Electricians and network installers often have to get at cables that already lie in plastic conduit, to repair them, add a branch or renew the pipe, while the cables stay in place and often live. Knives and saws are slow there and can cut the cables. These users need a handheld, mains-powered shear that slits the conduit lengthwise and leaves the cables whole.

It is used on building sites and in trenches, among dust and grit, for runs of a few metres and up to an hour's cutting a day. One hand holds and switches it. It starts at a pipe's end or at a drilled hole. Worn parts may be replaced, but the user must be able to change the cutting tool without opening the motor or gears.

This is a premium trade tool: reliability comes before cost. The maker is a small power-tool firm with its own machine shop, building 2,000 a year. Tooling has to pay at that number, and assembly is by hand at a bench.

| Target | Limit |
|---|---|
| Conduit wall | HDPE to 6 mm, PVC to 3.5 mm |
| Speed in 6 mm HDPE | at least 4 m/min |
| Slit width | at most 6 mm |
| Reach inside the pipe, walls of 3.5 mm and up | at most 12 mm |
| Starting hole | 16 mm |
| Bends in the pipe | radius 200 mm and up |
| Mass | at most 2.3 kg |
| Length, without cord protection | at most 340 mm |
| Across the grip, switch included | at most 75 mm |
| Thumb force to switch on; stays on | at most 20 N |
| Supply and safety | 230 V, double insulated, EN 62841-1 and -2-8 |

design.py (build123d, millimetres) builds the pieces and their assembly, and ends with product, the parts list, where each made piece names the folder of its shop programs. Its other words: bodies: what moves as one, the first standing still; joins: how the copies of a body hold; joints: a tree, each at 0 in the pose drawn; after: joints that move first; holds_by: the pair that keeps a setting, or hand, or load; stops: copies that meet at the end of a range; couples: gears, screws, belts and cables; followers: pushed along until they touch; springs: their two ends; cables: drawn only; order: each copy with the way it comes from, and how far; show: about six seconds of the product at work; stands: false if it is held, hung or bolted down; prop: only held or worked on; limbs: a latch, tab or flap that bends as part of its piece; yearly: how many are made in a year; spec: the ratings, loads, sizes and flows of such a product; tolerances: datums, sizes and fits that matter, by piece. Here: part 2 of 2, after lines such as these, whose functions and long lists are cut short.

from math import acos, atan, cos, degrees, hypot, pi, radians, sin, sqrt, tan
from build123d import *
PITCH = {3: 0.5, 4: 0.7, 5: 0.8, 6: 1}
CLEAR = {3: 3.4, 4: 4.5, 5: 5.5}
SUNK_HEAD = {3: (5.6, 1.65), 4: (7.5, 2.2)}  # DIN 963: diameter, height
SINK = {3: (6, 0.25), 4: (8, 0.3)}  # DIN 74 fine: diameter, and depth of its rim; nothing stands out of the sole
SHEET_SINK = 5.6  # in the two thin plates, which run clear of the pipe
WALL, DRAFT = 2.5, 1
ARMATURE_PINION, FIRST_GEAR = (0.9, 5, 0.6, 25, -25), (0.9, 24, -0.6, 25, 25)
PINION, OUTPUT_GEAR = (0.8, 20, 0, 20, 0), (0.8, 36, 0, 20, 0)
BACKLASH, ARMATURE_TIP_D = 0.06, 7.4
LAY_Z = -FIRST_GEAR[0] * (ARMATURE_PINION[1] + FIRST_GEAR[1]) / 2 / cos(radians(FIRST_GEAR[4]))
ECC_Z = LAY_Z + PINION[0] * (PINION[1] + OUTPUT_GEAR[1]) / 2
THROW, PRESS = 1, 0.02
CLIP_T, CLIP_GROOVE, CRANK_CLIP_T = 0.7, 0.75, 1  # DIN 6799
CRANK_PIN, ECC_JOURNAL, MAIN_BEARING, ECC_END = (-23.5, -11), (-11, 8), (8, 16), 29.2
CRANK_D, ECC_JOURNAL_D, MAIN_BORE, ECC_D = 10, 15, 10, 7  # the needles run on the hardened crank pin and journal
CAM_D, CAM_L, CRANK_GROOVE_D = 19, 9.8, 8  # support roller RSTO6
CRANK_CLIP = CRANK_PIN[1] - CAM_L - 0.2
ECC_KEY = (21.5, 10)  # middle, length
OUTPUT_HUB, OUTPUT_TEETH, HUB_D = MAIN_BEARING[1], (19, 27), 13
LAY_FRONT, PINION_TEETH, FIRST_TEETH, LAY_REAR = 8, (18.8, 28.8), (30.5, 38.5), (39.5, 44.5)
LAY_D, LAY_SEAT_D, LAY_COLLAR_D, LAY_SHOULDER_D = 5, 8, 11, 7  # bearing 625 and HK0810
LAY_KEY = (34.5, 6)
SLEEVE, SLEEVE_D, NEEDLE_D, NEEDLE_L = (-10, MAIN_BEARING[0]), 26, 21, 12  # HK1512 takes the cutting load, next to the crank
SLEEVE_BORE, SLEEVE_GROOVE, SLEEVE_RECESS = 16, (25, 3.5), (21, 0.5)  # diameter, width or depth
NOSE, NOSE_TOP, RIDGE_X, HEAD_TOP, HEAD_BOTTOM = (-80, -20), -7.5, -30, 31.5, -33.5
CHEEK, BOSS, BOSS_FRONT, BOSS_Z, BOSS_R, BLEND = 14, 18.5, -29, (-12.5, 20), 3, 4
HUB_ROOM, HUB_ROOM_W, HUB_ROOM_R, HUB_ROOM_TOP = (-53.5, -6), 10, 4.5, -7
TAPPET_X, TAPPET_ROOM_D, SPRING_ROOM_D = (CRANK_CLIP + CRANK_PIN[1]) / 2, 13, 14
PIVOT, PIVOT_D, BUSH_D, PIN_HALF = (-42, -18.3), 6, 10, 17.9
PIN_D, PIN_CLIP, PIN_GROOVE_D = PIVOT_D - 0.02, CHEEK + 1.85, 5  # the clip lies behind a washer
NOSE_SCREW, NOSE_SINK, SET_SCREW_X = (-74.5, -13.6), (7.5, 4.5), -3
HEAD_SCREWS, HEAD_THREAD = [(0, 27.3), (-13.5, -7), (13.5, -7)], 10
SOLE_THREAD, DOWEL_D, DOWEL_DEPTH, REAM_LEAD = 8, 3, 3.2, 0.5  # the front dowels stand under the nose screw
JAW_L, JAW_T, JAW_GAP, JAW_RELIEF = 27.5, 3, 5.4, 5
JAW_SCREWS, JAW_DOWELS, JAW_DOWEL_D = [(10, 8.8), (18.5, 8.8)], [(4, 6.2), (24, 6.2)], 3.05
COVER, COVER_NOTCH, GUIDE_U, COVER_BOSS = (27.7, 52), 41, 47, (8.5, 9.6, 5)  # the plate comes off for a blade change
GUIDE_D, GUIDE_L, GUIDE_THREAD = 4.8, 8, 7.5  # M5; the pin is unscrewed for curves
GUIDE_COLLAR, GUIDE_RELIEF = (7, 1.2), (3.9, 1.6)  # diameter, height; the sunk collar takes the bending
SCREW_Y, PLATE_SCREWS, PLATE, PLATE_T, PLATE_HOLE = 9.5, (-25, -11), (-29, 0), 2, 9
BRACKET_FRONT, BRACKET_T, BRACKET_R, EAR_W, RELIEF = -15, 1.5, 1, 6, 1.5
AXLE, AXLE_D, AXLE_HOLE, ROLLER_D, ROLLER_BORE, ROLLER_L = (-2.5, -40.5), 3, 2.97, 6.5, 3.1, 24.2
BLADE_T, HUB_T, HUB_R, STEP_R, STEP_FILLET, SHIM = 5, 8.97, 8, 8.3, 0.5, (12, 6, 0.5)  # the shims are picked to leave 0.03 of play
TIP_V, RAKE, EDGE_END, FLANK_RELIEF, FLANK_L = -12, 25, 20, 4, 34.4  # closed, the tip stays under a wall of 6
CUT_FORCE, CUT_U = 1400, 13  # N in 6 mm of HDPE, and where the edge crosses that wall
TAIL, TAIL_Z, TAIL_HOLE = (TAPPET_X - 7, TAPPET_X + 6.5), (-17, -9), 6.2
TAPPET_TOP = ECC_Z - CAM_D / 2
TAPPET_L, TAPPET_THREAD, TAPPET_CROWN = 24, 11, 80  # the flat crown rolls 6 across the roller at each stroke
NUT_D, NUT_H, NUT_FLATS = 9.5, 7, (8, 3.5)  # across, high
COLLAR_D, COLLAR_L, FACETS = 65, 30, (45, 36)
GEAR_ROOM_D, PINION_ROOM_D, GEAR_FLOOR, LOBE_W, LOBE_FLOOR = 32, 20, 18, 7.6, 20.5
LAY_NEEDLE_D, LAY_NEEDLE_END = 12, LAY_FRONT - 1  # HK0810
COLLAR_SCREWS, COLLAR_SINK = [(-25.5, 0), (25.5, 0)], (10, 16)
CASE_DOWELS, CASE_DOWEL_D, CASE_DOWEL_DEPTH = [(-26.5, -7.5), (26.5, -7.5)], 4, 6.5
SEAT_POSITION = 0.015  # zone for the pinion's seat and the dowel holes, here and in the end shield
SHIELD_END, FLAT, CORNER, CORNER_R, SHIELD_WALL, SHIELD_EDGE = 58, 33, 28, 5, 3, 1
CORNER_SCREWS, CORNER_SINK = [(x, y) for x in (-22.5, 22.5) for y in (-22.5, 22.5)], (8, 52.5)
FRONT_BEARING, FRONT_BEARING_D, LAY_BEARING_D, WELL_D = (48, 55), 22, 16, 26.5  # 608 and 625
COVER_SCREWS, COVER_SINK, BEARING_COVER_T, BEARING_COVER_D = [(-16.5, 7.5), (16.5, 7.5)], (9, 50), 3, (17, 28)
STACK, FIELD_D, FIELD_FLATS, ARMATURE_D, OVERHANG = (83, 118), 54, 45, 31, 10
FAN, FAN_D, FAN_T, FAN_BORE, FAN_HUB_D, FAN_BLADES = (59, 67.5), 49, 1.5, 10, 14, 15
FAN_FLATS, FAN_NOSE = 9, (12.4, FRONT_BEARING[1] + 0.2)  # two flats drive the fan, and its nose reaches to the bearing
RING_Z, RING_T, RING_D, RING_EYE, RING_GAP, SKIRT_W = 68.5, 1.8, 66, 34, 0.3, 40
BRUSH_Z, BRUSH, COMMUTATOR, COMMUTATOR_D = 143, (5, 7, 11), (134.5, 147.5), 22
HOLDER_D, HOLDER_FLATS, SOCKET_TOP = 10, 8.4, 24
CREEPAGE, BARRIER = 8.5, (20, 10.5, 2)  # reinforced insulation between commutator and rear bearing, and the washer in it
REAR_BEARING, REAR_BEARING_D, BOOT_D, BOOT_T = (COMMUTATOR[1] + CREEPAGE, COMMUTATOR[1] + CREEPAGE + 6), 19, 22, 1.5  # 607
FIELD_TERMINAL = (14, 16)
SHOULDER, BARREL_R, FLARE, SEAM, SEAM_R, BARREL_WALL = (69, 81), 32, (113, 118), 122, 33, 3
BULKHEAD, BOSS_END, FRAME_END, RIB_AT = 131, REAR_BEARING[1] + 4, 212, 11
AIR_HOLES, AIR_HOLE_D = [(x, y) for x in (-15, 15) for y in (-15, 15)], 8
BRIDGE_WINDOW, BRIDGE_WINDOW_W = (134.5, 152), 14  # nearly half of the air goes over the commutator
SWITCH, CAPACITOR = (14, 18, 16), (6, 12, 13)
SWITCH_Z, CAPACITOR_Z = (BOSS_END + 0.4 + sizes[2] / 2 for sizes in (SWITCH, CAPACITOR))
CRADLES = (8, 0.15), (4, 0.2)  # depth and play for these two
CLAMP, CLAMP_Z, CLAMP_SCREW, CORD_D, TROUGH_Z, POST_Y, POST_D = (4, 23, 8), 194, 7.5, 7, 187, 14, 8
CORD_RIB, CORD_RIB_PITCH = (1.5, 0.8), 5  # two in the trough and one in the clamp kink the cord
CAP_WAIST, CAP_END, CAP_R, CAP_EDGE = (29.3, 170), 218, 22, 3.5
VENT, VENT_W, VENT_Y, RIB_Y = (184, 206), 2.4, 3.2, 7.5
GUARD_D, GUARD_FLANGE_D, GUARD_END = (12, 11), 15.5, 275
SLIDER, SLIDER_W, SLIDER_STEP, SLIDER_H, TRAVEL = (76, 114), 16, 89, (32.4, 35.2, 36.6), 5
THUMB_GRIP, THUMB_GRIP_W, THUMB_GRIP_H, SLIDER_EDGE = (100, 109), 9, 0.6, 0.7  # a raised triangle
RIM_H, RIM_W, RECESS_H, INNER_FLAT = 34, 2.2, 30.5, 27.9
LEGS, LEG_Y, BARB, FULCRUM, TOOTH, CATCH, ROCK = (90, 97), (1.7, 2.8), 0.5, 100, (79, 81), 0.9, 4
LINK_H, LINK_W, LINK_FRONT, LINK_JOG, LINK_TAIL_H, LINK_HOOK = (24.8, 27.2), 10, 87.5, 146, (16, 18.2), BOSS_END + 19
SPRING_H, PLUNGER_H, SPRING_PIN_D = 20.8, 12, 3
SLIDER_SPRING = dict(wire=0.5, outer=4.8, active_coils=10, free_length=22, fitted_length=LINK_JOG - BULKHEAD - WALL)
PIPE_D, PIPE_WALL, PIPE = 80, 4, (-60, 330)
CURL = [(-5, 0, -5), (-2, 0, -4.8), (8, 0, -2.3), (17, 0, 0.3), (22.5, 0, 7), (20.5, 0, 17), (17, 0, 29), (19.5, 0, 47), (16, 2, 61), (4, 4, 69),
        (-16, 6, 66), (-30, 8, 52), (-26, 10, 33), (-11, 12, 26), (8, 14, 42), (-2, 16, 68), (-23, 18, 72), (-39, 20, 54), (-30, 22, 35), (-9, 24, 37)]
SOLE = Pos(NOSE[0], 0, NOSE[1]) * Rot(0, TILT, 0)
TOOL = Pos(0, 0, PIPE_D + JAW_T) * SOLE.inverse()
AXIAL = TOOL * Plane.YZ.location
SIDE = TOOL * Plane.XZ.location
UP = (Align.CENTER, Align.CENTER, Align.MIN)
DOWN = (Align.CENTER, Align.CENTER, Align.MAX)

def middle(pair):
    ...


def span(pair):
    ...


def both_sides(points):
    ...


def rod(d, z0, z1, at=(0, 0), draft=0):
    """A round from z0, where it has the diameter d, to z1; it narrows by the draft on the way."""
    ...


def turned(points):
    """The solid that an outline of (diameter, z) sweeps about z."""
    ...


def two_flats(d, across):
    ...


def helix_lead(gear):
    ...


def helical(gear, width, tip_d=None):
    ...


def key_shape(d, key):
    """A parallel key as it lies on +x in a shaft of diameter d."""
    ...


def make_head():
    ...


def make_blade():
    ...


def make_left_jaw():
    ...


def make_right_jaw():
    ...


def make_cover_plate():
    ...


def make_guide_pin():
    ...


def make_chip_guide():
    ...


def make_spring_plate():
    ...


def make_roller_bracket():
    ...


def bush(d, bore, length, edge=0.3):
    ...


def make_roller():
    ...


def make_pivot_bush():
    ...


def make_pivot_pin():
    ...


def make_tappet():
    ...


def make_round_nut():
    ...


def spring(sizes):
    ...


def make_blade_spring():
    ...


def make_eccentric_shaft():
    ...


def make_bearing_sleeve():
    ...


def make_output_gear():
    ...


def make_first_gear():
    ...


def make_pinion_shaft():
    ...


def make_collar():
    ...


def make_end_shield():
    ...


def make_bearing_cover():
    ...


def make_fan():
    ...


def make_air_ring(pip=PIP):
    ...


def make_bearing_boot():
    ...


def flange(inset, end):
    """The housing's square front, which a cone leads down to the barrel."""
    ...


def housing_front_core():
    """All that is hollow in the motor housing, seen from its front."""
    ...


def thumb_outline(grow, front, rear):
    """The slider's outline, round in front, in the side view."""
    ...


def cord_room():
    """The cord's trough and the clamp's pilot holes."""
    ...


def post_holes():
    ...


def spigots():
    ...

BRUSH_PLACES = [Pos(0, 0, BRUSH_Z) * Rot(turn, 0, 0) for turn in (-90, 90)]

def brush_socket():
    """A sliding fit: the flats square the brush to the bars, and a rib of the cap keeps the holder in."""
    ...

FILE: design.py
def housing_body():
    """The motor housing before it is hollowed from the front."""
    near = Plane((0, 0, 0), x_dir=(0, 0, 1), z_dir=(-1, 0, 0))
    far = Plane((0, 0, 0), x_dir=(0, 0, 1), z_dir=(1, 0, 0))
    recess, wall_end, spigot = (SLIDER[0] - 1, SLIDER[1] + TRAVEL + 0.6), BULKHEAD + WALL, 2 * (SEAM_R - WALL) - 0.4
    with BuildPart() as housing:
        with BuildSketch(near.offset(RIM_H)):  # rim round the slider
            add(thumb_outline(0.5 + RIM_W, recess[0] - RIM_W, SEAM + 5))
        extrude(amount=-8, taper=-25)
        with Locations(Pos(-SEAM_R + WALL, 0, SEAM) * Rot(0, -3, 0)):
            Box(40, 60, 20, align=UP, mode=Mode.SUBTRACT)
        split(bisect_by=Plane.XY.offset(SEAM), keep=Keep.BOTTOM)
        add([flange(0, SHOULDER[1]), *spigots()])
        add(turned([(0, SHOULDER[1]), (2 * BARREL_R, SHOULDER[1]), (2 * BARREL_R, FLARE[0]), (2 * SEAM_R, FLARE[1]), (2 * SEAM_R, SEAM - 0.1),
                    (spigot, SEAM), (spigot - 1.3, wall_end - 0.5), (BOOT_D + 8, wall_end + 0.3), (BOOT_D + 5, BOSS_END - 0.4), (0, BOSS_END + 0.2)]))
        with Locations(Pos(0, 0, BRUSH_Z) * Rot(90, 0, 0)):
            Cylinder(HOLDER_D / 2 + 2, 2 * SOCKET_TOP)
        with BuildSketch(near, far):  # the rear bearing stands on an open bridge
            with Locations((middle(BRIDGE_WINDOW), 0)):
                RectangleRounded(span(BRIDGE_WINDOW), BRIDGE_WINDOW_W, 2)
        extrude(amount=BOOT_D, taper=-DRAFT, mode=Mode.SUBTRACT)
        with BuildSketch(far):  # the frame under the cap
            with Locations((middle((BOSS_END - 1, FRAME_END)), 0)):
                Rectangle(FRAME_END - BOSS_END + 1, 2 * POST_Y - 4)
        extrude(amount=WALL / 2, both=True)
        for side, z, (_, w, length), (height, play) in zip((near, far), (SWITCH_Z, CAPACITOR_Z), (SWITCH, CAPACITOR), CRADLES):
            with BuildSketch(side.offset(WALL / 2)):
                with Locations((z, 0)):
                    Rectangle(length + 3.6, w + 3.6)
            extrude(amount=height, taper=DRAFT)
            with BuildSketch(side.offset(WALL / 2)):
                with Locations((z, 0)):
                    Rectangle(length + play, w + play)
            extrude(amount=height, taper=-0.55, mode=Mode.SUBTRACT)
        with Locations((0, 0, TROUGH_Z - 2)):
            Cylinder(CORD_D / 2 + 2, FRAME_END - TROUGH_Z + 2, 180, rotation=(0, 0, -90), align=None)
        add([far.location * rod(POST_D, 0, 10.5, (CLAMP_Z, y), DRAFT) for y in (-CLAMP_SCREW, CLAMP_SCREW)])
        add([rod(POST_D, FRAME_END - 13.2, FRAME_END, (0, y)) for y in (-POST_Y, POST_Y)])
        add([*cord_room(), *post_holes(), *(place * brush_socket() for place in BRUSH_PLACES)], mode=Mode.SUBTRACT)
        with BuildSketch(near.offset(RECESS_H)):
            add(thumb_outline(0.3, *recess))
        extrude(amount=6, taper=-2, mode=Mode.SUBTRACT)
        with BuildSketch(near.offset(RECESS_H)):  # its ends stop the slider
            with Locations((LEGS[0] - 0.7, 0)):
                Rectangle(span(LEGS) + TRAVEL + 0.7, 2 * (LEG_Y[1] + BARB + 0.2), align=(Align.MIN, Align.CENTER))
        extrude(amount=-3.5, mode=Mode.SUBTRACT)
        with BuildSketch(Plane.XZ):  # the catch and its ramp
            Polygon((-RECESS_H, TOOTH[1] + 0.1), (-RECESS_H, TOOTH[1] + 3.6), (-RECESS_H - CATCH, TOOTH[1] + 0.6), (-RECESS_H - CATCH, TOOTH[1] + 0.1), align=None)
        extrude(amount=3, both=True)
    return housing.part


def make_motor_housing():
    with BuildPart() as housing:
        add(housing_body())
        add(housing_front_core(), mode=Mode.SUBTRACT)
    return housing.part


def cap_body(inset=0):
    with BuildPart() as body:
        with BuildSketch(Plane.XZ) as half:
            with BuildLine():
                rim, end = (SEAM_R - inset, SEAM), (CAP_R - inset, CAP_END - inset)
                ThreePointArc(rim, (CAP_WAIST[0] - inset, CAP_WAIST[1]), end)
                Polyline(end, (0, end[1]), (0, SEAM), rim)
            make_face()
            fillet(half.vertices().sort_by_distance(end)[0], CAP_EDGE - inset)
        revolve(axis=Axis.Z)
    return body.part


def cap_vents():
    with BuildPart() as vents:
        with BuildSketch(Plane.YZ):
            with Locations((-VENT_Y, middle(VENT)), (VENT_Y, middle(VENT))):
                SlotOverall(span(VENT), VENT_W, rotation=90)
        extrude(amount=60, both=True)
    return vents.part


def cap_ribs():
    """They keep the switch in its cradle, the link on its plunger and the brush holders in their sockets."""
    switch, holder = (WALL / 2 + SWITCH[0], SWITCH_Z + SWITCH[2] / 2, SWITCH_Z - 7), (SOCKET_TOP + 2, BRUSH_Z + 4, BRUSH_Z - 7)
    link, ribs = (LINK_TAIL_H[1] + 0.3, LINK_HOOK + 3 + TRAVEL, SWITCH_Z - 7), []
    for turn, beside, (height, touches, front) in (180, RIB_Y, switch), (180, -RIB_Y, switch), (180, 0, link), (90, 3.5, holder), (270, -3.5, holder):
        with BuildPart() as rib:
            with BuildSketch(Plane.XY.offset(front)):
                with Locations(Rot(0, 0, turn) * Pos(height + 0.01 * (touches - front), beside)):
                    Rectangle(20, 1, align=(Align.MIN, Align.CENTER))
            extrude(amount=CAP_END - front, taper=-0.55)
            chamfer(rib.edges().sort_by_distance((0, 0, front - 10)).filter_by(lambda e: e.length < 1.5)[0], 2.5)
        ribs.append(rib.part)
    return ribs


def make_rear_cap():
    posts = [(0, -POST_Y), (0, POST_Y)]
    with BuildPart() as cap:
        add(cap_body())
        add([cap_body(WALL) - cap_ribs(), cap_vents()], mode=Mode.SUBTRACT)
        add([rod(11.8, FRAME_END, CAP_END - 2, at, -DRAFT) for at in posts])
        add([rod(7.8, FRAME_END + WALL, CAP_END, at, -2) for at in posts], mode=Mode.SUBTRACT)
        with Locations(*[(*at, FRAME_END) for at in posts]):
            Hole(CLEAR[4] / 2, 5)
        with BuildSketch(Plane.XY.offset(CAP_END)):  # the guard's hole, and more air inlets
            Circle(GUARD_D[0] / 2)
            with GridLocations(27, 2 * VENT_W, 2, 3):
                SlotOverall(7, VENT_W)
        extrude(amount=-WALL, mode=Mode.SUBTRACT)
    return cap.part


def make_cord_guard():
    neck, length = CAP_END - WALL - FRAME_END, GUARD_END - FRAME_END
    with BuildPart() as guard:
        add(turned([(CORD_D + 0.6, 0), (GUARD_FLANGE_D, 0), (GUARD_FLANGE_D, neck), (GUARD_D[0], neck), (GUARD_D[1], length), (CORD_D, length)]))
    return guard.part


def make_cord_clamp():
    with BuildPart() as clamp:
        with BuildSketch():
            SlotOverall(*CLAMP[1:])
        extrude(amount=CLAMP[0], taper=DRAFT)
        with Locations(Pos(0, 0, -WALL / 2 - 1) * Rot(90, 0, 0)):  # squeezes the cord by 1
            Cylinder(CORD_D / 2, 20, mode=Mode.SUBTRACT)
        with Locations((0, 0, CORD_D / 2 - WALL / 2 - 1 - CORD_RIB[1])):
            Box(CORD_D, CORD_RIB[0], 2 * CORD_RIB[1], align=UP)
        with Locations((-CLAMP_SCREW, 0), (CLAMP_SCREW, 0)):
            Hole(4.2 / 2)
    return clamp.part


def make_slider():
    under, face, crest = SLIDER_H
    floor, hook = RECESS_H + 0.15, LINK_H[0] - 0.05
    with BuildPart() as slider:
        with BuildSketch(Plane.XY.offset(under)):
            add(thumb_outline(0, *SLIDER))
        extrude(amount=crest - under + 1, taper=3)
        with BuildSketch(Plane.XZ):
            with BuildLine():
                nose, step = (SLIDER[0] - 1, under + 1.6), (SLIDER_STEP, face)
                ThreePointArc(nose, (SLIDER_STEP - 6, crest), step)
                Polyline(step, (SLIDER[1] + 1, face), (SLIDER[1] + 1, under), (nose[0], under), nose)
            make_face()
        extrude(amount=SLIDER_W, both=True, mode=Mode.INTERSECT)
        chamfer([e for e in slider.edges() if e.bounding_box().min.Z > under + 1 and abs(e.center().X - SLIDER_STEP) > 0.01], SLIDER_EDGE)
        with BuildSketch(Plane.XY.offset(face)):
            Polygon((THUMB_GRIP[0], -THUMB_GRIP_W / 2), (THUMB_GRIP[1], 0), (THUMB_GRIP[0], THUMB_GRIP_W / 2), align=None)
        extrude(amount=THUMB_GRIP_H, taper=20)
        with BuildSketch(Plane.YZ.offset(LEGS[0])):  # snap legs
            inner, outer = LEG_Y
            Polygon((inner, under), (inner + 0.15, hook - 1.6), (outer - 0.2, hook - 1.6), (outer + BARB, hook - 0.3), (outer + BARB, hook), (outer, hook), (outer, under), align=None)
            mirror(about=Plane.YZ)
        extrude(amount=span(LEGS), dir=(1, 0, 0))
        with BuildSketch(Plane.XZ):  # latch tooth
            Polygon((TOOTH[0] - 1.2, under), (TOOTH[0] + 0.6, floor), (TOOTH[1], floor), (TOOTH[1], under), align=None)
        extrude(amount=2.5, both=True)
        with Locations((FULCRUM, -5.8, under), (FULCRUM, 5.8, under)):  # it rocks on these
            Cone(0.5, 1.1, under - floor, align=DOWN)
    return slider.part


def link_eye(reach=0):
    """The hole for the slider's legs."""
    return Pos(LEGS[0] - 0.05, -LINK_H[1] - reach, -LEG_Y[1] - 0.05) * Solid.make_box(span(LEGS) + 0.1, span(LINK_H) + reach, 2 * LEG_Y[1] + 0.1)


def make_switch_link():
    (inner, outer), (tail_in, tail_out), hook_end = LINK_H, LINK_TAIL_H, PLUNGER_H - 2.5
    neck = [(FULCRUM, outer), (FULCRUM + 2, outer - 1.3), (FULCRUM + 14, outer - 1.3), (FULCRUM + 16, outer)]
    path = [(LINK_FRONT, inner), (LINK_FRONT, outer - 0.5), *neck, (LINK_JOG + WALL, outer), (LINK_JOG + WALL, tail_out), (LINK_HOOK + 3, tail_out),
            (LINK_HOOK + 3, hook_end), (LINK_HOOK, hook_end), (LINK_HOOK, tail_in), (LINK_JOG, tail_in), (LINK_JOG, inner)]
    with BuildPart() as link:
        with BuildSketch():
            Polygon(*[(x, -h) for x, h in path], align=None)
        extrude(amount=LINK_W / 2, both=True, taper=0.55)
        add(Plane.YZ.location * rod(SPRING_PIN_D, BULKHEAD - 4, LINK_JOG + 1, (-SPRING_H, 0)))
        add(link_eye(), mode=Mode.SUBTRACT)
    return link.part


def make_slider_spring():
    return spring(SLIDER_SPRING)


# ---------------------------------------------------------------- bought

def screw(d, length, head_d, head_h, pan=False):
    """ISO 4762, or with pan a cross-recessed pan head."""
    with BuildPart() as part:
        Cylinder(head_d / 2, head_h, align=UP)
        chamfer(part.edges().sort_by(Axis.Z)[-1], head_h * (0.4 if pan else 0.1))
        tip = (0.8, 0.8 * d) if d not in PITCH else (0.77 * d, 0.12 * d)
        add(turned([(0, 0), (d, 0), (d, tip[1] - length), (tip[0], -length), (0, -length)]))
        with BuildSketch(Plane.XY.offset(head_h)):
            if pan:
                Rectangle(d, 0.9)
                Rectangle(0.9, d)
            else:
                RegularPolygon((d - 1) / 2, 6, major_radius=False)
        extrude(amount=-0.55 * head_h, mode=Mode.SUBTRACT)
    return part.part


def sunk_screw(d, length):
    """DIN 963."""
    head, height = SUNK_HEAD[d]
    with BuildPart() as part:
        add(turned([(0, 0), (head, 0), (head, (head - d) / 2 - height), (d, -height), (d, 0.4 - length), (d - 0.8, -length), (0, -length)]))
        Box(10, d / 4, d / 4.5, align=DOWN, mode=Mode.SUBTRACT)
    return part.part


def stands_out(d, sink_d, rim=0):
    """How far the head of a countersunk screw stands over the face."""
    return SUNK_HEAD[d][1] - (sink_d - d) / 2 - rim


def set_screw():
    with BuildPart() as part:
        add(turned([(0, 0), (3, 0), (3, -5.65), (2.3, -6), (0, -6)]))
        with BuildSketch():
            RegularPolygon(0.75, 6, major_radius=False)
        extrude(amount=-2.3, mode=Mode.SUBTRACT)
    return part.part


def dowel(d, length):
    return turned([(0, 0), (0.8 * d, 0), (d, 0.1 * d), (d, length - 0.1 * d), (0.8 * d, length), (0, length)])


def e_clip(groove, outside, thickness=CLIP_T):
    with BuildPart() as clip:
        with BuildSketch():
            Circle(outside / 2)
            Circle(groove / 2, mode=Mode.SUBTRACT)
            Polygon((0, 0.42 * groove), (-outside / 2, 0.5 * groove), (-outside / 2, -0.5 * groove), (0, -0.42 * groove), align=None, mode=Mode.SUBTRACT)
        extrude(amount=thickness)
    return clip.part


def ball_bearing(bore, d, width):
    """Its inner and its outer ring."""
    race = bore + 0.32 * (d - bore)
    return bush(race, bore, width, 0), bush(d, race + 0.1, width)

BARRIER_Z = REAR_BEARING[0] - BARRIER[2] - 1

def make_armature():
    with BuildPart() as armature:
        with Locations((0, 0, FIRST_TEETH[0])):
            add(helical(ARMATURE_PINION, span(FIRST_TEETH) + 1.5, ARMATURE_TIP_D))
        clip, (front, rear), bars, seat = FRONT_BEARING[0] - CLIP_GROOVE, STACK, COMMUTATOR, BARRIER[1] + 2 * PRESS
        add(turned([(0, FIRST_TEETH[1] + 1.5), (8, FIRST_TEETH[1] + 1.5), (8, clip), (6, clip), (6, FRONT_BEARING[0]), (8, FRONT_BEARING[0]),
                    (8, FAN[1]), (13, FAN[1]), (13, front - OVERHANG),
                    (24, front - OVERHANG), (29, front - 5), (29, front), (ARMATURE_D, front), (ARMATURE_D, rear), (29, rear), (29, rear + 5),
                    (20, rear + OVERHANG), (20, bars[0]), (COMMUTATOR_D, bars[0]), (COMMUTATOR_D, bars[1]), (13, bars[1]), (13, BARRIER_Z),
                    (seat, BARRIER_Z), (seat, REAR_BEARING[0]), (7, REAR_BEARING[0]), (7, REAR_BEARING[1]), (0, REAR_BEARING[1])]))
        extrude(Pos(0, 0, FRONT_BEARING[1]) * two_flats(FAN_BORE + 2 * PRESS, FAN_FLATS), amount=FAN[1] - FRONT_BEARING[1])
    return armature.part


def make_field():
    with BuildPart() as field:
        with BuildSketch(Plane.XY.offset(STACK[0] - OVERHANG + 1)):  # the two coils
            Circle(FIELD_D / 2 - 3.2)
            Rectangle(36, 60, mode=Mode.INTERSECT)
            Rectangle(60, 12, mode=Mode.SUBTRACT)
        extrude(amount=span(STACK) + 2 * OVERHANG - 3)
        with BuildSketch(Plane.XY.offset(STACK[0])):
            add(two_flats(FIELD_D, FIELD_FLATS))
        extrude(amount=span(STACK))
        with Locations((0, 0, STACK[1] + OVERHANG - 2)):
            with GridLocations(2 * FIELD_TERMINAL[0], 2 * FIELD_TERMINAL[1], 2, 2):
                Box(2.8, 0.8, 3, align=UP)
            Hole(ARMATURE_D / 2 + 0.4)
            Box(36, 12, 200, mode=Mode.SUBTRACT)  # air passes between the poles
    return field.part


def make_brush_holder():
    with BuildPart() as holder:
        with BuildSketch(Plane.XY.offset(SOCKET_TOP)):
            add(two_flats(HOLDER_D, HOLDER_FLATS))
        extrude(amount=COMMUTATOR_D / 2 + 1.5 - SOCKET_TOP)
        add(rod(HOLDER_D + 2, SOCKET_TOP, SOCKET_TOP + 2))
        with Locations((HOLDER_D / 2 + 2, 0, SOCKET_TOP + 1)):
            Box(4, 2.8, 0.8)
        add(make_brush(), mode=Mode.SUBTRACT)
    return holder.part


def make_brush():
    with BuildPart() as brush:
        Box(*BRUSH[:2], COMMUTATOR_D / 2 + BRUSH[2], align=UP)
        Cylinder(COMMUTATOR_D / 2, BRUSH[1], rotation=(90, 0, 0), mode=Mode.SUBTRACT)
    return brush.part


TERMINAL_H, TERMINAL_Y, TERMINAL_Z = 11, SWITCH[1] / 2 + 3, (SWITCH_Z - 4.5, SWITCH_Z + 4.5)


def make_switch():
    with BuildPart() as switch:
        with Locations((-WALL / 2, 0, SWITCH_Z)):
            Box(*SWITCH, align=(Align.MAX, Align.CENTER, Align.CENTER))
        with Locations(*[(-TERMINAL_H, 0, z) for z in TERMINAL_Z]):
            Box(0.8, 2 * TERMINAL_Y, 4.8)
        add(rod(4.1, LINK_HOOK - 12.5, LINK_HOOK, (-PLUNGER_H, 0)), mode=Mode.SUBTRACT)
    return switch.part


def make_capacitor():
    with BuildPart() as capacitor:
        with Locations((WALL / 2, 0, CAPACITOR_Z)):
            Box(*CAPACITOR, align=(Align.MIN, Align.CENTER, Align.CENTER))
    return capacitor.part


def make_plug():
    """CEE 7/17."""
    with BuildPart() as plug:
        add(turned([(0, 0), (10, 0), (13, 14), (24, 22), (26, 36), (36, 38), (36, 46), (0, 46)]))
        add([rod(4.8, 46, 65, (0, y)) for y in (-9.5, 9.5)])
    return plug.part


def make_conduit():
    """The pipe, slit as far as the blade has come."""
    with BuildPart() as conduit:
        with BuildSketch(Plane.YZ.offset(PIPE[0])):
            with Locations((0, -JAW_T - sqrt(PIPE_D**2 - JAW_GAP**2) / 2)):
                Circle(PIPE_D / 2)
                Circle(PIPE_D / 2 - PIPE_WALL, mode=Mode.SUBTRACT)
        extrude(amount=span(PIPE))
        with Locations((CURL[0][0], 0, 0)):
            Box(span(PIPE), JAW_GAP, 20, align=(Align.MIN, Align.CENTER, Align.CENTER), mode=Mode.SUBTRACT)
    return conduit.part


# ---------------------------------------------------------------- assembly

def axial(z=0, at=(0, 0), turn=0, flip=False):
    return AXIAL * Pos(*at, z) * Rot(180 * flip, 0, turn)


def across(at, out=0, turn=0, flip=False):
    return SIDE * Pos(*at, out) * Rot(180 * flip, 0, turn)


def below(frame, at, z):
    return frame * Pos(*at, z) * Rot(180, 0, 0)


ECC, CRANK, LAY = (0, ECC_Z), (THROW, ECC_Z), (0, LAY_Z)
LAY_TURN = 90 + 180 / PINION[1]  # the teeth in mesh
ARMATURE_TURN = 270 - (LAY_TURN - 90) * FIRST_GEAR[1] / ARMATURE_PINION[1] + 180 / ARMATURE_PINION[1]
ON_SOLE, PLATE_Z, PLUG_AT = TOOL * SOLE, HEAD_BOTTOM - PLATE_T, (400, 95, 18)

if __name__ == "__main__":
    b607, b608, b625, b6000 = (ball_bearing(*sizes) for sizes in [(7, 19, 6), (8, 22, 7), (5, 16, 5), (10, 26, 8)])
    clip = e_clip(PIN_GROOVE_D, 11)
    pivot_bush, shim, washer = make_pivot_bush(), bush(*SHIM, 0), bush(12, 6.4, 1.6, 0)
    short_tapping, plate_screw = screw(3.9, 13, 7.4, 3.2, True), sunk_screw(3, 8)
    on_plate = PLATE_Z - stands_out(3, SHEET_SINK)
    assembly = Compound(children=[
        TOOL * make_head(),  # Head-1
        across(PIVOT, HUB_ROOM_W / 2) * pivot_bush,  # Pivot bush-1
        across(PIVOT, -CHEEK) * pivot_bush,  # Pivot bush-2
        across(PIVOT) * make_blade(),  # Blade-1
        across(PIVOT) * make_pivot_pin(),  # Pivot pin-1
        *[across(PIVOT, way * (HUB_ROOM_W / 2 - SHIM[2]), flip=way < 0) * shim for way in (1, -1)],  # Blade shim
        *[across(PIVOT, way * CHEEK, flip=way < 0) * washer for way in (1, -1)],  # Pivot washer
        *[across(PIVOT, out, 90) * clip for out in (PIN_CLIP, -PIN_CLIP - CLIP_T)],  # Clip
        TOOL * Pos(TAPPET_X, 0, TAPPET_TOP) * make_tappet(),  # Tappet-1
        TOOL * Pos(TAPPET_X, 0, TAIL_Z[1]) * shim,  # Tappet shim-1
        TOOL * Pos(TAPPET_X, 0, TAIL_Z[0] - NUT_H) * make_round_nut(),  # Round nut-1
        TOOL * Pos(TAPPET_X, 0, HEAD_BOTTOM) * make_blade_spring(),  # Blade spring-1
        below(TOOL, (0, 0), HEAD_BOTTOM) * make_spring_plate(),  # Spring plate-1
        below(TOOL, (0, 0), PLATE_Z) * make_roller_bracket(),  # Roller bracket-1
        *[below(TOOL, at, on_plate) * plate_screw for at in both_sides([(PLATE_SCREWS[0], SCREW_Y)])],  # Plate screw
        *[below(TOOL, at, on_plate - BRACKET_T) * plate_screw for at in both_sides([(PLATE_SCREWS[1], SCREW_Y)])],  # Plate screw
        *[below(ON_SOLE, at, -JAW_T - stands_out(3, *SINK[3])) * plate_screw for at in both_sides([(GUIDE_U, SCREW_Y)])],  # Plate screw
        across(AXLE, -ROLLER_L / 2) * make_roller(),  # Roller-1
        across(AXLE, -CHEEK) * dowel(AXLE_D, 2 * CHEEK),  # Axle-1
        ON_SOLE * Pos(0, 0, -JAW_T) * make_left_jaw(),  # Left jaw-1
        ON_SOLE * Pos(0, 0, -JAW_T) * make_right_jaw(),  # Right jaw-1
        *[ON_SOLE * Pos(*at, DOWEL_DEPTH - 6) * dowel(DOWEL_D, 6) for at in both_sides(JAW_DOWELS)],  # Jaw dowel
        *[below(ON_SOLE, at, -JAW_T - stands_out(4, *SINK[4])) * sunk_screw(4, 10) for at in both_sides(JAW_SCREWS)],  # Jaw screw
        ON_SOLE * Pos(0, 0, -JAW_T) * make_cover_plate(),  # Cover plate-1
        ON_SOLE * Pos(GUIDE_U, 0, -JAW_T) * make_guide_pin(),  # Guide pin-1
        SIDE * make_chip_guide(),  # Chip guide-1
        across(NOSE_SCREW, CHEEK - NOSE_SINK[1]) * screw(4, 22, 7, 4),  # Nose screw-1
        across((SET_SCREW_X, ECC_Z), SLEEVE_GROOVE[0] / 2 + 6) * set_screw(),  # Set screw-1
        axial(0, ECC) * make_eccentric_shaft(),  # Eccentric shaft-1
        axial(TAPPET_X - CAM_L / 2, CRANK) * bush(CAM_D, CRANK_D + 0.04, CAM_L),  # Cam roller-1
        axial(CRANK_CLIP - CRANK_CLIP_T, CRANK, 90) * e_clip(CRANK_GROOVE_D, 16, CRANK_CLIP_T),  # Crank clip-1
        axial(SLEEVE[0], ECC) * bush(NEEDLE_D, ECC_JOURNAL_D + 0.04, NEEDLE_L),  # Needle bearing-1
        axial(MAIN_BEARING[0], ECC) * b6000[0],  # Main bearing inner-1
        axial(MAIN_BEARING[0], ECC) * b6000[1],  # Main bearing outer-1
        axial(0, ECC) * make_bearing_sleeve(),  # Bearing sleeve-1
        axial(0, ECC) * key_shape(ECC_D, ECC_KEY),  # Long key-1
        axial(0, ECC) * make_output_gear(),  # Output gear-1
        axial(OUTPUT_TEETH[1], ECC, 90) * clip,  # Clip-3
        AXIAL * make_collar(),  # Collar-1
        *[axial(LOBE_FLOOR, at) * bush(7, 4.1, 1.2, 0) for at in HEAD_SCREWS],  # Small lock washer
        *[axial(LOBE_FLOOR + 1.2, at) * screw(4, 30, 7, 4) for at in HEAD_SCREWS],  # Head screw
        *[axial(COLLAR_SINK[1], at, flip=True) * bush(8.8, 5.1, 1.6, 0) for at in COLLAR_SCREWS],  # Large lock washer
        *[axial(COLLAR_SINK[1] - 1.6, at, flip=True) * screw(5, 25, 8.5, 5) for at in COLLAR_SCREWS],  # Collar screw
        *[axial(COLLAR_L + CASE_DOWEL_DEPTH - 12, at) * dowel(CASE_DOWEL_D, 12) for at in CASE_DOWELS],  # Case dowel
        axial(GEAR_FLOOR - 10, LAY) * bush(LAY_NEEDLE_D, 8.04, 10),  # Small needle bearing-1
        axial(0, LAY, LAY_TURN) * make_pinion_shaft(),  # Pinion shaft-1
        axial(PINION_TEETH[0] - 0.5, LAY) * bush(14, 8.05, 0.5, 0),  # End shim-1
        axial(0, LAY, LAY_TURN) * key_shape(LAY_SEAT_D, LAY_KEY),  # Short key-1
        axial(FIRST_TEETH[0], LAY, LAY_TURN) * make_first_gear(),  # First gear-1
        axial(LAY_REAR[0], LAY) * b625[0],  # Pinion bearing inner-1
        axial(LAY_REAR[0], LAY) * b625[1],  # Pinion bearing outer-1
        AXIAL * make_end_shield(),  # End shield-1
        *[axial(CORNER_SINK[1], at, flip=True) * screw(3.9, 19, 7.4, 3.2, True) for at in CORNER_SCREWS],  # Shield screw
        axial(FRONT_BEARING[1]) * make_bearing_cover(),  # Bearing cover-1
        *[axial(COVER_SINK[1], at, flip=True) * screw(3, 8, 5.6, 2.4, True) for at in COVER_SCREWS],  # Cover screw
        axial(turn=ARMATURE_TURN) * make_armature(),  # Armature-1
        axial(FRONT_BEARING[0] - CLIP_T, turn=90) * e_clip(6, 12),  # Armature clip-1
        axial(FRONT_BEARING[0]) * b608[0],  # Front bearing inner-1
        axial(FRONT_BEARING[0]) * b608[1],  # Front bearing outer-1
        axial(BARRIER_Z) * bush(*BARRIER, 0),  # Insulating washer-1
        axial(REAR_BEARING[0]) * b607[0],  # Rear bearing inner-1
        axial(REAR_BEARING[0]) * b607[1],  # Rear bearing outer-1
        axial(REAR_BEARING[0]) * make_bearing_boot(),  # Bearing boot-1
        axial(FAN[0], turn=ARMATURE_TURN) * make_fan(),  # Fan-1
        axial(RING_Z) * make_air_ring(),  # Air ring-1
        AXIAL * make_field(),  # Field-1
        AXIAL * make_motor_housing(),  # Motor housing-1
        *[AXIAL * place * make_brush_holder() for place in BRUSH_PLACES],  # Brush holder
        *[AXIAL * place * make_brush() for place in BRUSH_PLACES],  # Brush
        AXIAL * make_switch(),  # Switch-1
        axial(LINK_HOOK - 12, (-PLUNGER_H, 0)) * rod(4, 0, 12),  # Switch plunger-1
        AXIAL * make_capacitor(),  # Capacitor-1
        TOOL * make_switch_link(),  # Switch link-1
        axial(BULKHEAD + WALL, (-SPRING_H, 0)) * make_slider_spring(),  # Slider spring-1
        SIDE * make_slider(),  # Slider-1
        across((CLAMP_Z, 0), WALL / 2, 90) * make_cord_clamp(),  # Cord clamp-1
        *[across((CLAMP_Z, z), WALL / 2 + CLAMP[0]) * short_tapping for z in (-CLAMP_SCREW, CLAMP_SCREW)],  # Case screw
        axial(FRAME_END) * make_cord_guard(),  # Cord guard-1
        AXIAL * make_rear_cap(),  # Rear cap-1
        *[axial(FRAME_END + WALL, (0, y)) * short_tapping for y in (-POST_Y, POST_Y)],  # Case screw
        Pos(PLUG_AT) * Rot(0, -90, 0) * make_plug(),  # Plug-1
        ON_SOLE * make_conduit(),  # Conduit-1
    ])


def point(x, y, z):
    """A point of the tool frame, in the product's."""
    return list((TOOL * Pos(x, y, z)).position)


def way(x, y, z):
    return list(Vector(point(x, y, z)) - Vector(point(0, 0, 0)))


def made(name, material, finish, **words):
    return {name: {"folder": name.lower().replace(" ", "_"), "material": material, "finish": finish, **words}}


def thread(male, d, start, end):
    return {"male": male, "d": d, "pitch": PITCH[d], "from": list(start), "to": list(end)}


def pinion_seat(way, z):
    """Datums on the joint face and the two dowel holes, which lie that way from it, and the bearing seat at z."""
    dowels = [[*at, COLLAR_L + way * CASE_DOWEL_DEPTH / 2] for at in CASE_DOWELS]
    return {"datums": [[0, -COLLAR_D / 2 + 3, COLLAR_L], *dowels],
            "features": [{"at": at, "size": "H7", "position": SEAT_POSITION} for at in ([*LAY, z], *dowels)]}


def copies(name, *numbers):
    return [f"{name}-{k}" for k in numbers]


def put(names, source=None, travel=None, **words):
    return {"put": [names] if isinstance(names, str) else names, **({"from": source, "travel": travel} if source else {}), **words}


def lead(*points, d=2, finish="black plastic"):
    """An insulated wire through points of the tool frame, each with its direction."""
    return {"d": d, "finish": finish, "through": [["frame", point(*p), way(*w)] for p, w in points]}


def wiring(s):
    """One pole, above the axis (s = 1) or below it: cord, switch, capacitor, field coil, brush."""
    (y, z), tab, window, (out, live) = FIELD_TERMINAL, STACK[1] + OVERHANG + 1, AIR_HOLES[-1][0], TERMINAL_Z
    switched = ((out, -TERMINAL_H, s * TERMINAL_Y), (0, 0, s))
    return [
        lead(((TROUGH_Z + 2, -1, s), (-0.3, -0.6, s)), ((TROUGH_Z - 1, -7, s * 13), (-0.6, -0.4, s * 0.6)), ((live, -TERMINAL_H, s * TERMINAL_Y), (0, 0, -s)), finish="brown plastic" if s > 0 else "blue plastic"),
        lead(switched, ((out, 0, s * 17), (0, 1, 0)), ((CAPACITOR_Z - 3, WALL / 2 + CAPACITOR[0] - 1, s * CAPACITOR[1] / 2), (0, 0, -s)), d=1.2),
        lead(switched, ((BRUSH_Z, -window, s * window), (-1, 0, 0)), ((tab, -y, s * z), (-1, 0, 0))),
        lead(((tab, y, s * z), (1, 0, 0)), ((BRUSH_Z - 4, window, s * window), (1, 0, 0)), ((BRUSH_Z, HOLDER_D / 2 + 4, s * (SOCKET_TOP + 1)), (0, -1, s * 0.5))),
    ]


def waste_strip():
    """What the blade has lifted out of the pipe."""
    path = ON_SOLE * Edge.make_spline(CURL)
    return {"d": PIPE_WALL, "finish": "black HDPE", "through": [["frame", list(path @ (k / 30)), list(path % (k / 30))] for k in range(31)]}


BACK, FORWARD, ABOVE, UNDER, NEAR, FAR, PLUMB = way(1, 0, 0), way(-1, 0, 0), way(0, 0, 1), way(0, 0, -1), [0, -1, 0], [0, 1, 0], [0, 0, -1]
NYLON, BLACK, CASE_STEEL, TOOL_STEEL, FREE_STEEL = "PA6-GF30 V0", "black plastic", "case-hardening steel 16MnCr5", "tool steel O1", "free-cutting steel 11SMnPb30"
BEARINGS = {"Main bearing": 6000, "Pinion bearing": 625, "Front bearing": 608, "Rear bearing": 607}
SWITCH_NAME, BRUSH_NAME = "two-pole plunger switch 250 V 6 A", "carbon brush 5 x 7 with spring in cartridge holder"
LAY_RATIO = -ARMATURE_PINION[1] / FIRST_GEAR[1]

product = {
    "name": "Electric cable conduit shear",
    "yearly": 2000,

    "pieces": {
        **made("Head", "aluminium 7075-T6", "aluminium"),
        **made("Pivot bush", "bearing steel 100Cr6", "steel"),
        **made("Blade", TOOL_STEEL, "blackened steel"),
        **made("Pivot pin", "bearing steel 100Cr6", "steel"),
        **made("Tappet", CASE_STEEL, "steel", threads=[thread(True, 6, (0, 0, TAPPET_THREAD - TAPPET_L), (0, 0, -TAPPET_L))]),
        **made("Round nut", FREE_STEEL, "blackened steel", threads=[thread(False, 6, (0, 0, 0), (0, 0, NUT_H))]),
        **made("Blade spring", "spring steel", "steel"),
        **made("Spring plate", "steel DC01", "blackened steel"),
        **made("Roller bracket", "steel DC01", "zinc steel"),
        **made("Roller", FREE_STEEL, "zinc steel"),
        **made("Left jaw", TOOL_STEEL, "steel"),
        **made("Right jaw", TOOL_STEEL, "steel"),
        **made("Cover plate", "aluminium 6061-T6", "aluminium", threads=[thread(False, 5, (GUIDE_U, 0, GUIDE_COLLAR[1]), (GUIDE_U, 0, JAW_T + COVER_BOSS[2]))]),
        **made("Guide pin", "alloy steel 42CrMo4", "blackened steel", threads=[thread(True, 5, (0, 0, GUIDE_COLLAR[1]), (0, 0, GUIDE_THREAD))]),
        **made("Chip guide", "steel C45", "blackened steel"),
        **made("Eccentric shaft", CASE_STEEL, "steel"),
        **made("Bearing sleeve", FREE_STEEL, "steel"),
        **made("Output gear", CASE_STEEL, "steel"),
        **made("Pinion shaft", CASE_STEEL, "steel"),
        **made("First gear", CASE_STEEL, "steel"),
        **made("Collar", "aluminium 6061-T6", "polished aluminium"),
        **made("End shield", "aluminium A380", "black paint"),
        **made("Bearing cover", "steel DC01", "zinc steel"),
        **made("Bearing boot", "rubber NBR", "black rubber"),
        **made("Fan", NYLON, BLACK),
        **made("Air ring", NYLON, BLACK, set=True),
        **made("Motor housing", NYLON, BLACK),
        **made("Rear cap", NYLON, BLACK),
        **made("Cord clamp", NYLON, BLACK),
        **made("Cord guard", "rubber EPDM", "black rubber"),
        **made("Slider", "PA6", "light grey plastic"),
        **made("Switch link", NYLON, BLACK),
        **made("Slider spring", "spring steel", "steel"),
        **{f"{name} {ring}": {"bought": f"BEARING {size}"} for name, size in BEARINGS.items() for ring in ("inner", "outer")},
        "Needle bearing": {"bought": "needle bearing HK1512", "material": "steel"},
        "Small needle bearing": {"bought": "needle bearing HK0810", "material": "steel"},
        "Cam roller": {"bought": "needle support roller RSTO6, 10 x 19 x 9.8", "material": "steel"},
        "Blade shim": {"bought": "shim ring DIN 988 6 x 12 x 0.5", "material": "steel"},
        "Tappet shim": {"bought": "shim ring DIN 988 6 x 12 x 0.5", "material": "steel"},
        "End shim": {"bought": "shim ring DIN 988 8 x 14 x 0.5", "material": "steel"},
        "Long key": {"bought": "parallel key DIN 6885 2 x 2 x 10", "material": "steel"},
        "Short key": {"bought": "parallel key DIN 6885 2 x 2 x 6", "material": "steel"},
        "Small lock washer": {"bought": "spring lock washer DIN 7980 4", "material": "steel"},
        "Large lock washer": {"bought": "spring lock washer DIN 7980 5", "material": "steel"},
        "Pivot washer": {"bought": "ISO7089 M6"},
        "Clip": {"bought": "DIN6799 5", "finish": "blackened steel"},
        "Armature clip": {"bought": "DIN6799 6"},
        "Crank clip": {"bought": "DIN6799 8"},
        "Axle": {"bought": "ISO2338 3x28"},
        "Jaw dowel": {"bought": "ISO2338 3x6"},
        "Case dowel": {"bought": "ISO2338 4x12"},
        # Set screw, guide pin and the machine screws without a lock washer go in with threadlocker, which is no join here
        "Plate screw": {"bought": "countersunk screw DIN 963 M3 x 8", "material": "steel", "threads": [thread(True, 3, (0, 0, -SUNK_HEAD[3][1]), (0, 0, -8))]},
        "Jaw screw": {"bought": "countersunk screw DIN 963 M4 x 10", "material": "steel", "threads": [thread(True, 4, (0, 0, -SUNK_HEAD[4][1]), (0, 0, -10))]},
        "Nose screw": {"bought": "ISO4762 M4x22", "finish": "blackened steel"},
        "Set screw": {"bought": "ISO4026 M3x6"},
        "Head screw": {"bought": "ISO4762 M4x30"},
        "Collar screw": {"bought": "ISO4762 M5x25", "finish": "blackened steel"},
        "Cover screw": {"bought": "ISO7045 M3x8"},
        "Shield screw": {"bought": "TAPPING 3.9x19", "finish": "blackened steel"},
        "Case screw": {"bought": "TAPPING 3.9x13", "finish": "blackened steel"},
        # Class II, with no earth: the shaft's insulating sleeve, which runs up to the rear bearing, and the plastic housing
        # keep all touchable metal over 8 from live parts
        "Armature": {"bought": "universal motor armature 230 V 500 W 20700 rpm, insulated shaft with 5-tooth helical pinion", "material": "steel", "finish": "copper", "grams": 330},
        "Insulating washer": {"bought": "NYLON M10"},
        "Field": {"bought": "universal motor field 230 V 500 W", "material": "steel", "grams": 430},
        "Brush holder": {"bought": BRUSH_NAME, "material": "brass", "finish": "brass"},
        "Brush": {"bought": BRUSH_NAME, "material": "graphite", "finish": "dark grey plastic", "grams": 1},
        "Switch": {"bought": SWITCH_NAME, "finish": BLACK, "grams": 9},
        "Switch plunger": {"bought": SWITCH_NAME, "finish": "red plastic", "grams": 1},
        "Capacitor": {"bought": "suppression capacitor X2 0.1 uF 275 V, 13 x 12 x 6", "finish": "yellow plastic", "grams": 3},
        "Plug": {"bought": "mains plug CEE 7/17 250 V, moulded on cord H05RN-F 2 x 1", "finish": BLACK, "grams": 40},
        "Conduit": {"bought": "HDPE cable conduit 80 x 4, being slit", "material": "HDPE", "finish": "grey plastic", "prop": True},
    },
    "bodies": {
        "frame": ["Head-1"],
        "armature": ["Armature-1", "Fan-1", "Armature clip-1", "Insulating washer-1", "Front bearing inner-1", "Rear bearing inner-1"],
        "pinion shaft": ["Pinion shaft-1", "First gear-1", "Short key-1", "End shim-1", "Pinion bearing inner-1"],  # the shim turns loose
        "eccentric": ["Eccentric shaft-1", "Crank clip-1", "Main bearing inner-1", "Long key-1", "Output gear-1", "Clip-3"],
        "cam roller": ["Cam roller-1"],
        "blade": ["Blade-1", "Tappet-1", "Tappet shim-1", "Round nut-1"],
        "roller": ["Roller-1"],
        "slider": ["Switch link-1", "Slider-1"],
        "plunger": ["Switch plunger-1"],
    },
    "joins": [
        *[[name, "Head-1", "press"] for name in copies("Pivot bush", 1, 2) + copies("Jaw dowel", 1, 2, 3, 4)],
        ["Main bearing inner-1", "Eccentric shaft-1", "press"],
        *[[name, "Pinion shaft-1", "press"] for name in ("First gear-1", "Pinion bearing inner-1")],
        *[[name, "Armature-1", "press"] for name in ("Fan-1", "Insulating washer-1", "Front bearing inner-1", "Rear bearing inner-1")],
        *[[name, "Collar-1", "press"] for name in ("Small needle bearing-1", "Case dowel-1", "Case dowel-2")],
        ["Bearing boot-1", "Motor housing-1", "press"],
        ["Capacitor-1", "Motor housing-1", "glue"],
        ["Needle bearing-1", "Bearing sleeve-1", "press"],
        ["Axle-1", "Roller bracket-1", "press"],
        ["Clip-1", "Pivot pin-1", "snap"], ["Clip-2", "Pivot pin-1", "snap"], ["Clip-3", "Eccentric shaft-1", "snap"],
        ["Crank clip-1", "Eccentric shaft-1", "snap"], ["Armature clip-1", "Armature-1", "snap"],
        ["Slider-1", "Switch link-1", "snap"],
    ],
    "joints": [
        {"name": "motor", "type": "hinge", "on": "frame", "moves": "armature", "at": point(FRONT_BEARING[0], 0, 0), "axis": BACK},
        {"name": "pinion", "type": "hinge", "on": "frame", "moves": "pinion shaft", "at": point(LAY_REAR[0], *LAY), "axis": BACK},
        {"name": "eccentric", "type": "hinge", "on": "frame", "moves": "eccentric", "at": point(0, *ECC), "axis": BACK},
        {"name": "cam roller", "type": "hinge", "on": "eccentric", "moves": "cam roller", "at": point(TAPPET_X, *CRANK), "axis": BACK},
        {"name": "cut", "type": "hinge", "on": "frame", "moves": "blade", "at": point(PIVOT[0], 0, PIVOT[1]), "axis": FAR, "range": [-2.2, 2.4]},
        {"name": "roller", "type": "hinge", "on": "frame", "moves": "roller", "at": point(AXLE[0], 0, AXLE[1]), "axis": FAR},
        {"name": "switch", "type": "slide", "on": "frame", "moves": "slider", "at": point(FULCRUM, -RECESS_H, 0), "axis": BACK, "range": [-0.5, TRAVEL],
         "after": {"latch": ROCK}, "holds_by": ["Slider-1", "Motor housing-1"]},
        {"name": "plunger", "type": "slide", "on": "frame", "moves": "plunger", "at": point(LINK_HOOK, -PLUNGER_H, 0), "axis": BACK, "range": [-0.5, TRAVEL]},
    ],
    "limbs": [{"name": "latch", "of": "Switch link-1", "box": [[LINK_FRONT - 1, -LINK_H[1] - 1, -LINK_W], [FULCRUM + 2, 1 - LINK_H[0], LINK_W]],
               "at": point(FULCRUM + 2, -RECESS_H + 1, 0), "axis": ABOVE, "range": [0, ROCK], "with": ["Slider-1"]}],
    "stops": [{"joint": "switch", "at": TRAVEL, "between": ["Slider-1", "Motor housing-1"]}, {"joint": "switch", "at": -0.5, "between": ["Slider-1", "Motor housing-1"]}],
    "couples": [
        {"follows": "pinion", "drive": "motor", "ratio": LAY_RATIO, "between": ["First gear-1", "Armature-1"]},
        {"follows": "eccentric", "drive": "pinion", "ratio": -PINION[1] / OUTPUT_GEAR[1], "between": ["Output gear-1", "Pinion shaft-1"]},
    ],
    "followers": [
        {"joint": "cut", "between": ["Tappet-1", "Cam roller-1"], "toward": -1},
        {"joint": "plunger", "between": ["Switch plunger-1", "Switch link-1"], "toward": 1},
    ],
    "springs": [
        {"copy": "Blade spring-1", "from": ["frame", point(TAPPET_X, 0, HEAD_BOTTOM)], "to": ["blade", point(TAPPET_X, 0, TAIL_Z[0])]},
        {"copy": "Slider spring-1", "from": ["frame", point(BULKHEAD + WALL, -SPRING_H, 0)], "to": ["slider", point(LINK_JOG, -SPRING_H, 0)]},
    ],
    "cables": [
        {"d": CORD_D, "finish": "black rubber", "through": [["frame", point(TROUGH_Z + 1, 0, 0), BACK], ["frame", point(GUARD_END + 5, 0, 0), BACK],
                                                           ["frame", [430, 45, 130], [0.5, 0.5, -0.7]], ["frame", list(PLUG_AT), [-1, 0, 0]]]},
        *wiring(1), *wiring(-1),
        waste_strip(),
    ],
    "order": [
        put("Motor housing-1"),
        put(["Switch-1", "Switch plunger-1"], NEAR, 35),
        {"group": "link", "steps": [put("Switch link-1"), put("Slider spring-1", FORWARD, 65)]},
        put("@link", BACK, 130),
        put("Slider-1", NEAR, 15),  # snapped in while the bore is empty, so that a finger can back the link
        put("Field-1", FORWARD, 80),
        put("Air ring-1", FORWARD, 35),
        {"group": "rotor", "steps": [
            put("Armature-1"),
            put("Fan-1", FORWARD, 45),
            put("Bearing cover-1", FORWARD, 35),
            put(["Front bearing inner-1", "Front bearing outer-1"], FORWARD, 30),
            put("Armature clip-1", ABOVE, 15),
            put("Insulating washer-1", BACK, 15),
            put(["Rear bearing inner-1", "Rear bearing outer-1"], BACK, 10),
            put("Bearing boot-1", BACK, 10),
            put("End shield-1", FORWARD, 35),
            put(copies("Cover screw", 1, 2), FORWARD, 30),
            {"group": "pinion", "steps": [
                put("Pinion shaft-1"),
                put("Short key-1", ABOVE, 10),
                put("First gear-1", BACK, 20),
                put(["Pinion bearing inner-1", "Pinion bearing outer-1"], BACK, 10),
                put("End shim-1", FORWARD, 14)]},
            put("@pinion", FORWARD, 18, lead=helix_lead(FIRST_GEAR), at=point(0, *LAY))]},  # the 625 slides into its seat
        put("@rotor", FORWARD, 110),
        put(copies("Shield screw", 1, 2, 3, 4), FORWARD, 45),
        put(["Brush holder-1", "Brush-1"], ABOVE, 25),
        put(["Brush holder-2", "Brush-2"], UNDER, 25),
        put("Capacitor-1", FAR, 35),
        put("Cord clamp-1", NEAR, 35),
        put(copies("Case screw", 1, 2), NEAR, 45),
        put("Cord guard-1", BACK, 10),
        put("Rear cap-1", BACK, 160),
        put(copies("Case screw", 3, 4), BACK, 20),
        {"group": "head", "steps": [
            put("Head-1"),
            put("Pivot bush-1", NEAR, 15),
            put("Pivot bush-2", FAR, 15),
            put(copies("Jaw dowel", 1, 2, 3, 4), PLUMB, 10),
            {"group": "eccentric", "steps": [
                put("Eccentric shaft-1"),
                put("Cam roller-1", FORWARD, 15),
                put("Crank clip-1", ABOVE, 16),
                {"group": "sleeve", "steps": [put("Bearing sleeve-1"), put("Needle bearing-1", FORWARD, 15)]},
                put("@sleeve", BACK, 45),
                put(["Main bearing inner-1", "Main bearing outer-1"], BACK, 25)]},
            put("@eccentric", BACK, 35),
            put("Set screw-1", NEAR, 10),
            put("Long key-1", FAR, 30),
            {"group": "collar", "steps": [put("Collar-1"), put(["Small needle bearing-1", *copies("Case dowel", 1, 2)], BACK, 35)]},
            put("@collar", BACK, 30),
            put(copies("Small lock washer", 1, 2, 3), BACK, 20),
            put(copies("Head screw", 1, 2, 3), BACK, 45),
            put("Output gear-1", BACK, 35),
            put("Clip-3", ABOVE, 8)]},
        put("@head", FORWARD, 35),
        put(copies("Large lock washer", 1, 2), FORWARD, 20),
        put(copies("Collar screw", 1, 2), FORWARD, 45),
        {"group": "blade", "steps": [put("Blade-1"), put("Tappet shim-1", ABOVE, 5), put("Tappet-1", ABOVE, 25), put("Round nut-1", UNDER, 10)]},
        put("@blade", UNDER, 45),
        put(copies("Blade shim", 1, 2), UNDER, 25),
        put("Pivot pin-1", NEAR, 40),
        put("Pivot washer-1", NEAR, 8),
        put("Pivot washer-2", FAR, 8),
        put(copies("Clip", 1, 2), ABOVE, 10),
        put("Blade spring-1", UNDER, 25),
        put("Spring plate-1", UNDER, 10),
        {"group": "roller", "steps": [put("Roller bracket-1"), put("Roller-1", UNDER, 10), put("Axle-1", NEAR, 30)]},
        put("@roller", UNDER, 10),
        put(copies("Plate screw", 1, 2, 3, 4), UNDER, 15),
        put("Chip guide-1", ABOVE, 30),
        put("Nose screw-1", NEAR, 30),
        put(["Left jaw-1", "Right jaw-1"], PLUMB, 20),
        put(copies("Jaw screw", 1, 2, 3, 4), PLUMB, 15),
        put("Cover plate-1", PLUMB, 25),
        put(copies("Plate screw", 5, 6), PLUMB, 15),
        put("Guide pin-1", PLUMB, 15),
        put("Plug-1", [0, 0, 1], 20),
        put("Conduit-1", PLUMB, 30),
    ],
    "show": [
        {"move": {"motor": 9331.2}, "seconds": 3.5, "steady": True},
        {"move": {"latch": ROCK}, "seconds": 0.4},
        {"move": {"switch": TRAVEL}, "seconds": 0.6},
        {"move": {"switch": 0}, "seconds": 0.6},
        {"move": {"latch": 0}, "seconds": 0.4},
    ],
    "stands": False,
    # Each seat of the pinion shaft is bored in one set-up with its dowel holes, so that the two line up
    "tolerances": {"Collar": pinion_seat(-1, middle((LAY_NEEDLE_END, GEAR_FLOOR))), "End shield": pinion_seat(1, middle(LAY_REAR))},
    "spec": {
        "volts": 230, "watts": 500, "ip": 20, "grams": 2000,
        "flows": [{"of": "air", "in": point(middle(VENT), -23, VENT_Y), "out": point(SHIELD_END - 2, 2 - FLAT, 0), "bore": 2}],
        "work": [{"drive": "switch", "by": "finger", "out": "plunger", "travel": TRAVEL, "newtons": 5}],
        "loads": [{"on": "Guide pin-1", "newtons": 400, "way": FAR, "at": list((ON_SOLE * Pos(GUIDE_U, 0, -JAW_T - PIPE_WALL / 2)).position)},
                  {"on": "Roller-1", "newtons": 400, "way": [0, 0, 1], "at": point(AXLE[0], 0, AXLE[1])},
                  {"on": "Blade-1", "newtons": CUT_FORCE, "way": PLUMB, "at": list((ON_SOLE * Pos(CUT_U, 0, TIP_V + CUT_U * tan(radians(RAKE)))).position)},
                  *[{"on": name, "newtons": CUT_FORCE / 2, "way": [0, 0, 1], "at": list((ON_SOLE * Pos(CUT_U, y, -JAW_T)).position)}
                    for name, y in (("Left jaw-1", -JAW_GAP / 2 - 0.5), ("Right jaw-1", JAW_GAP / 2 + 0.5))]],
    },
}
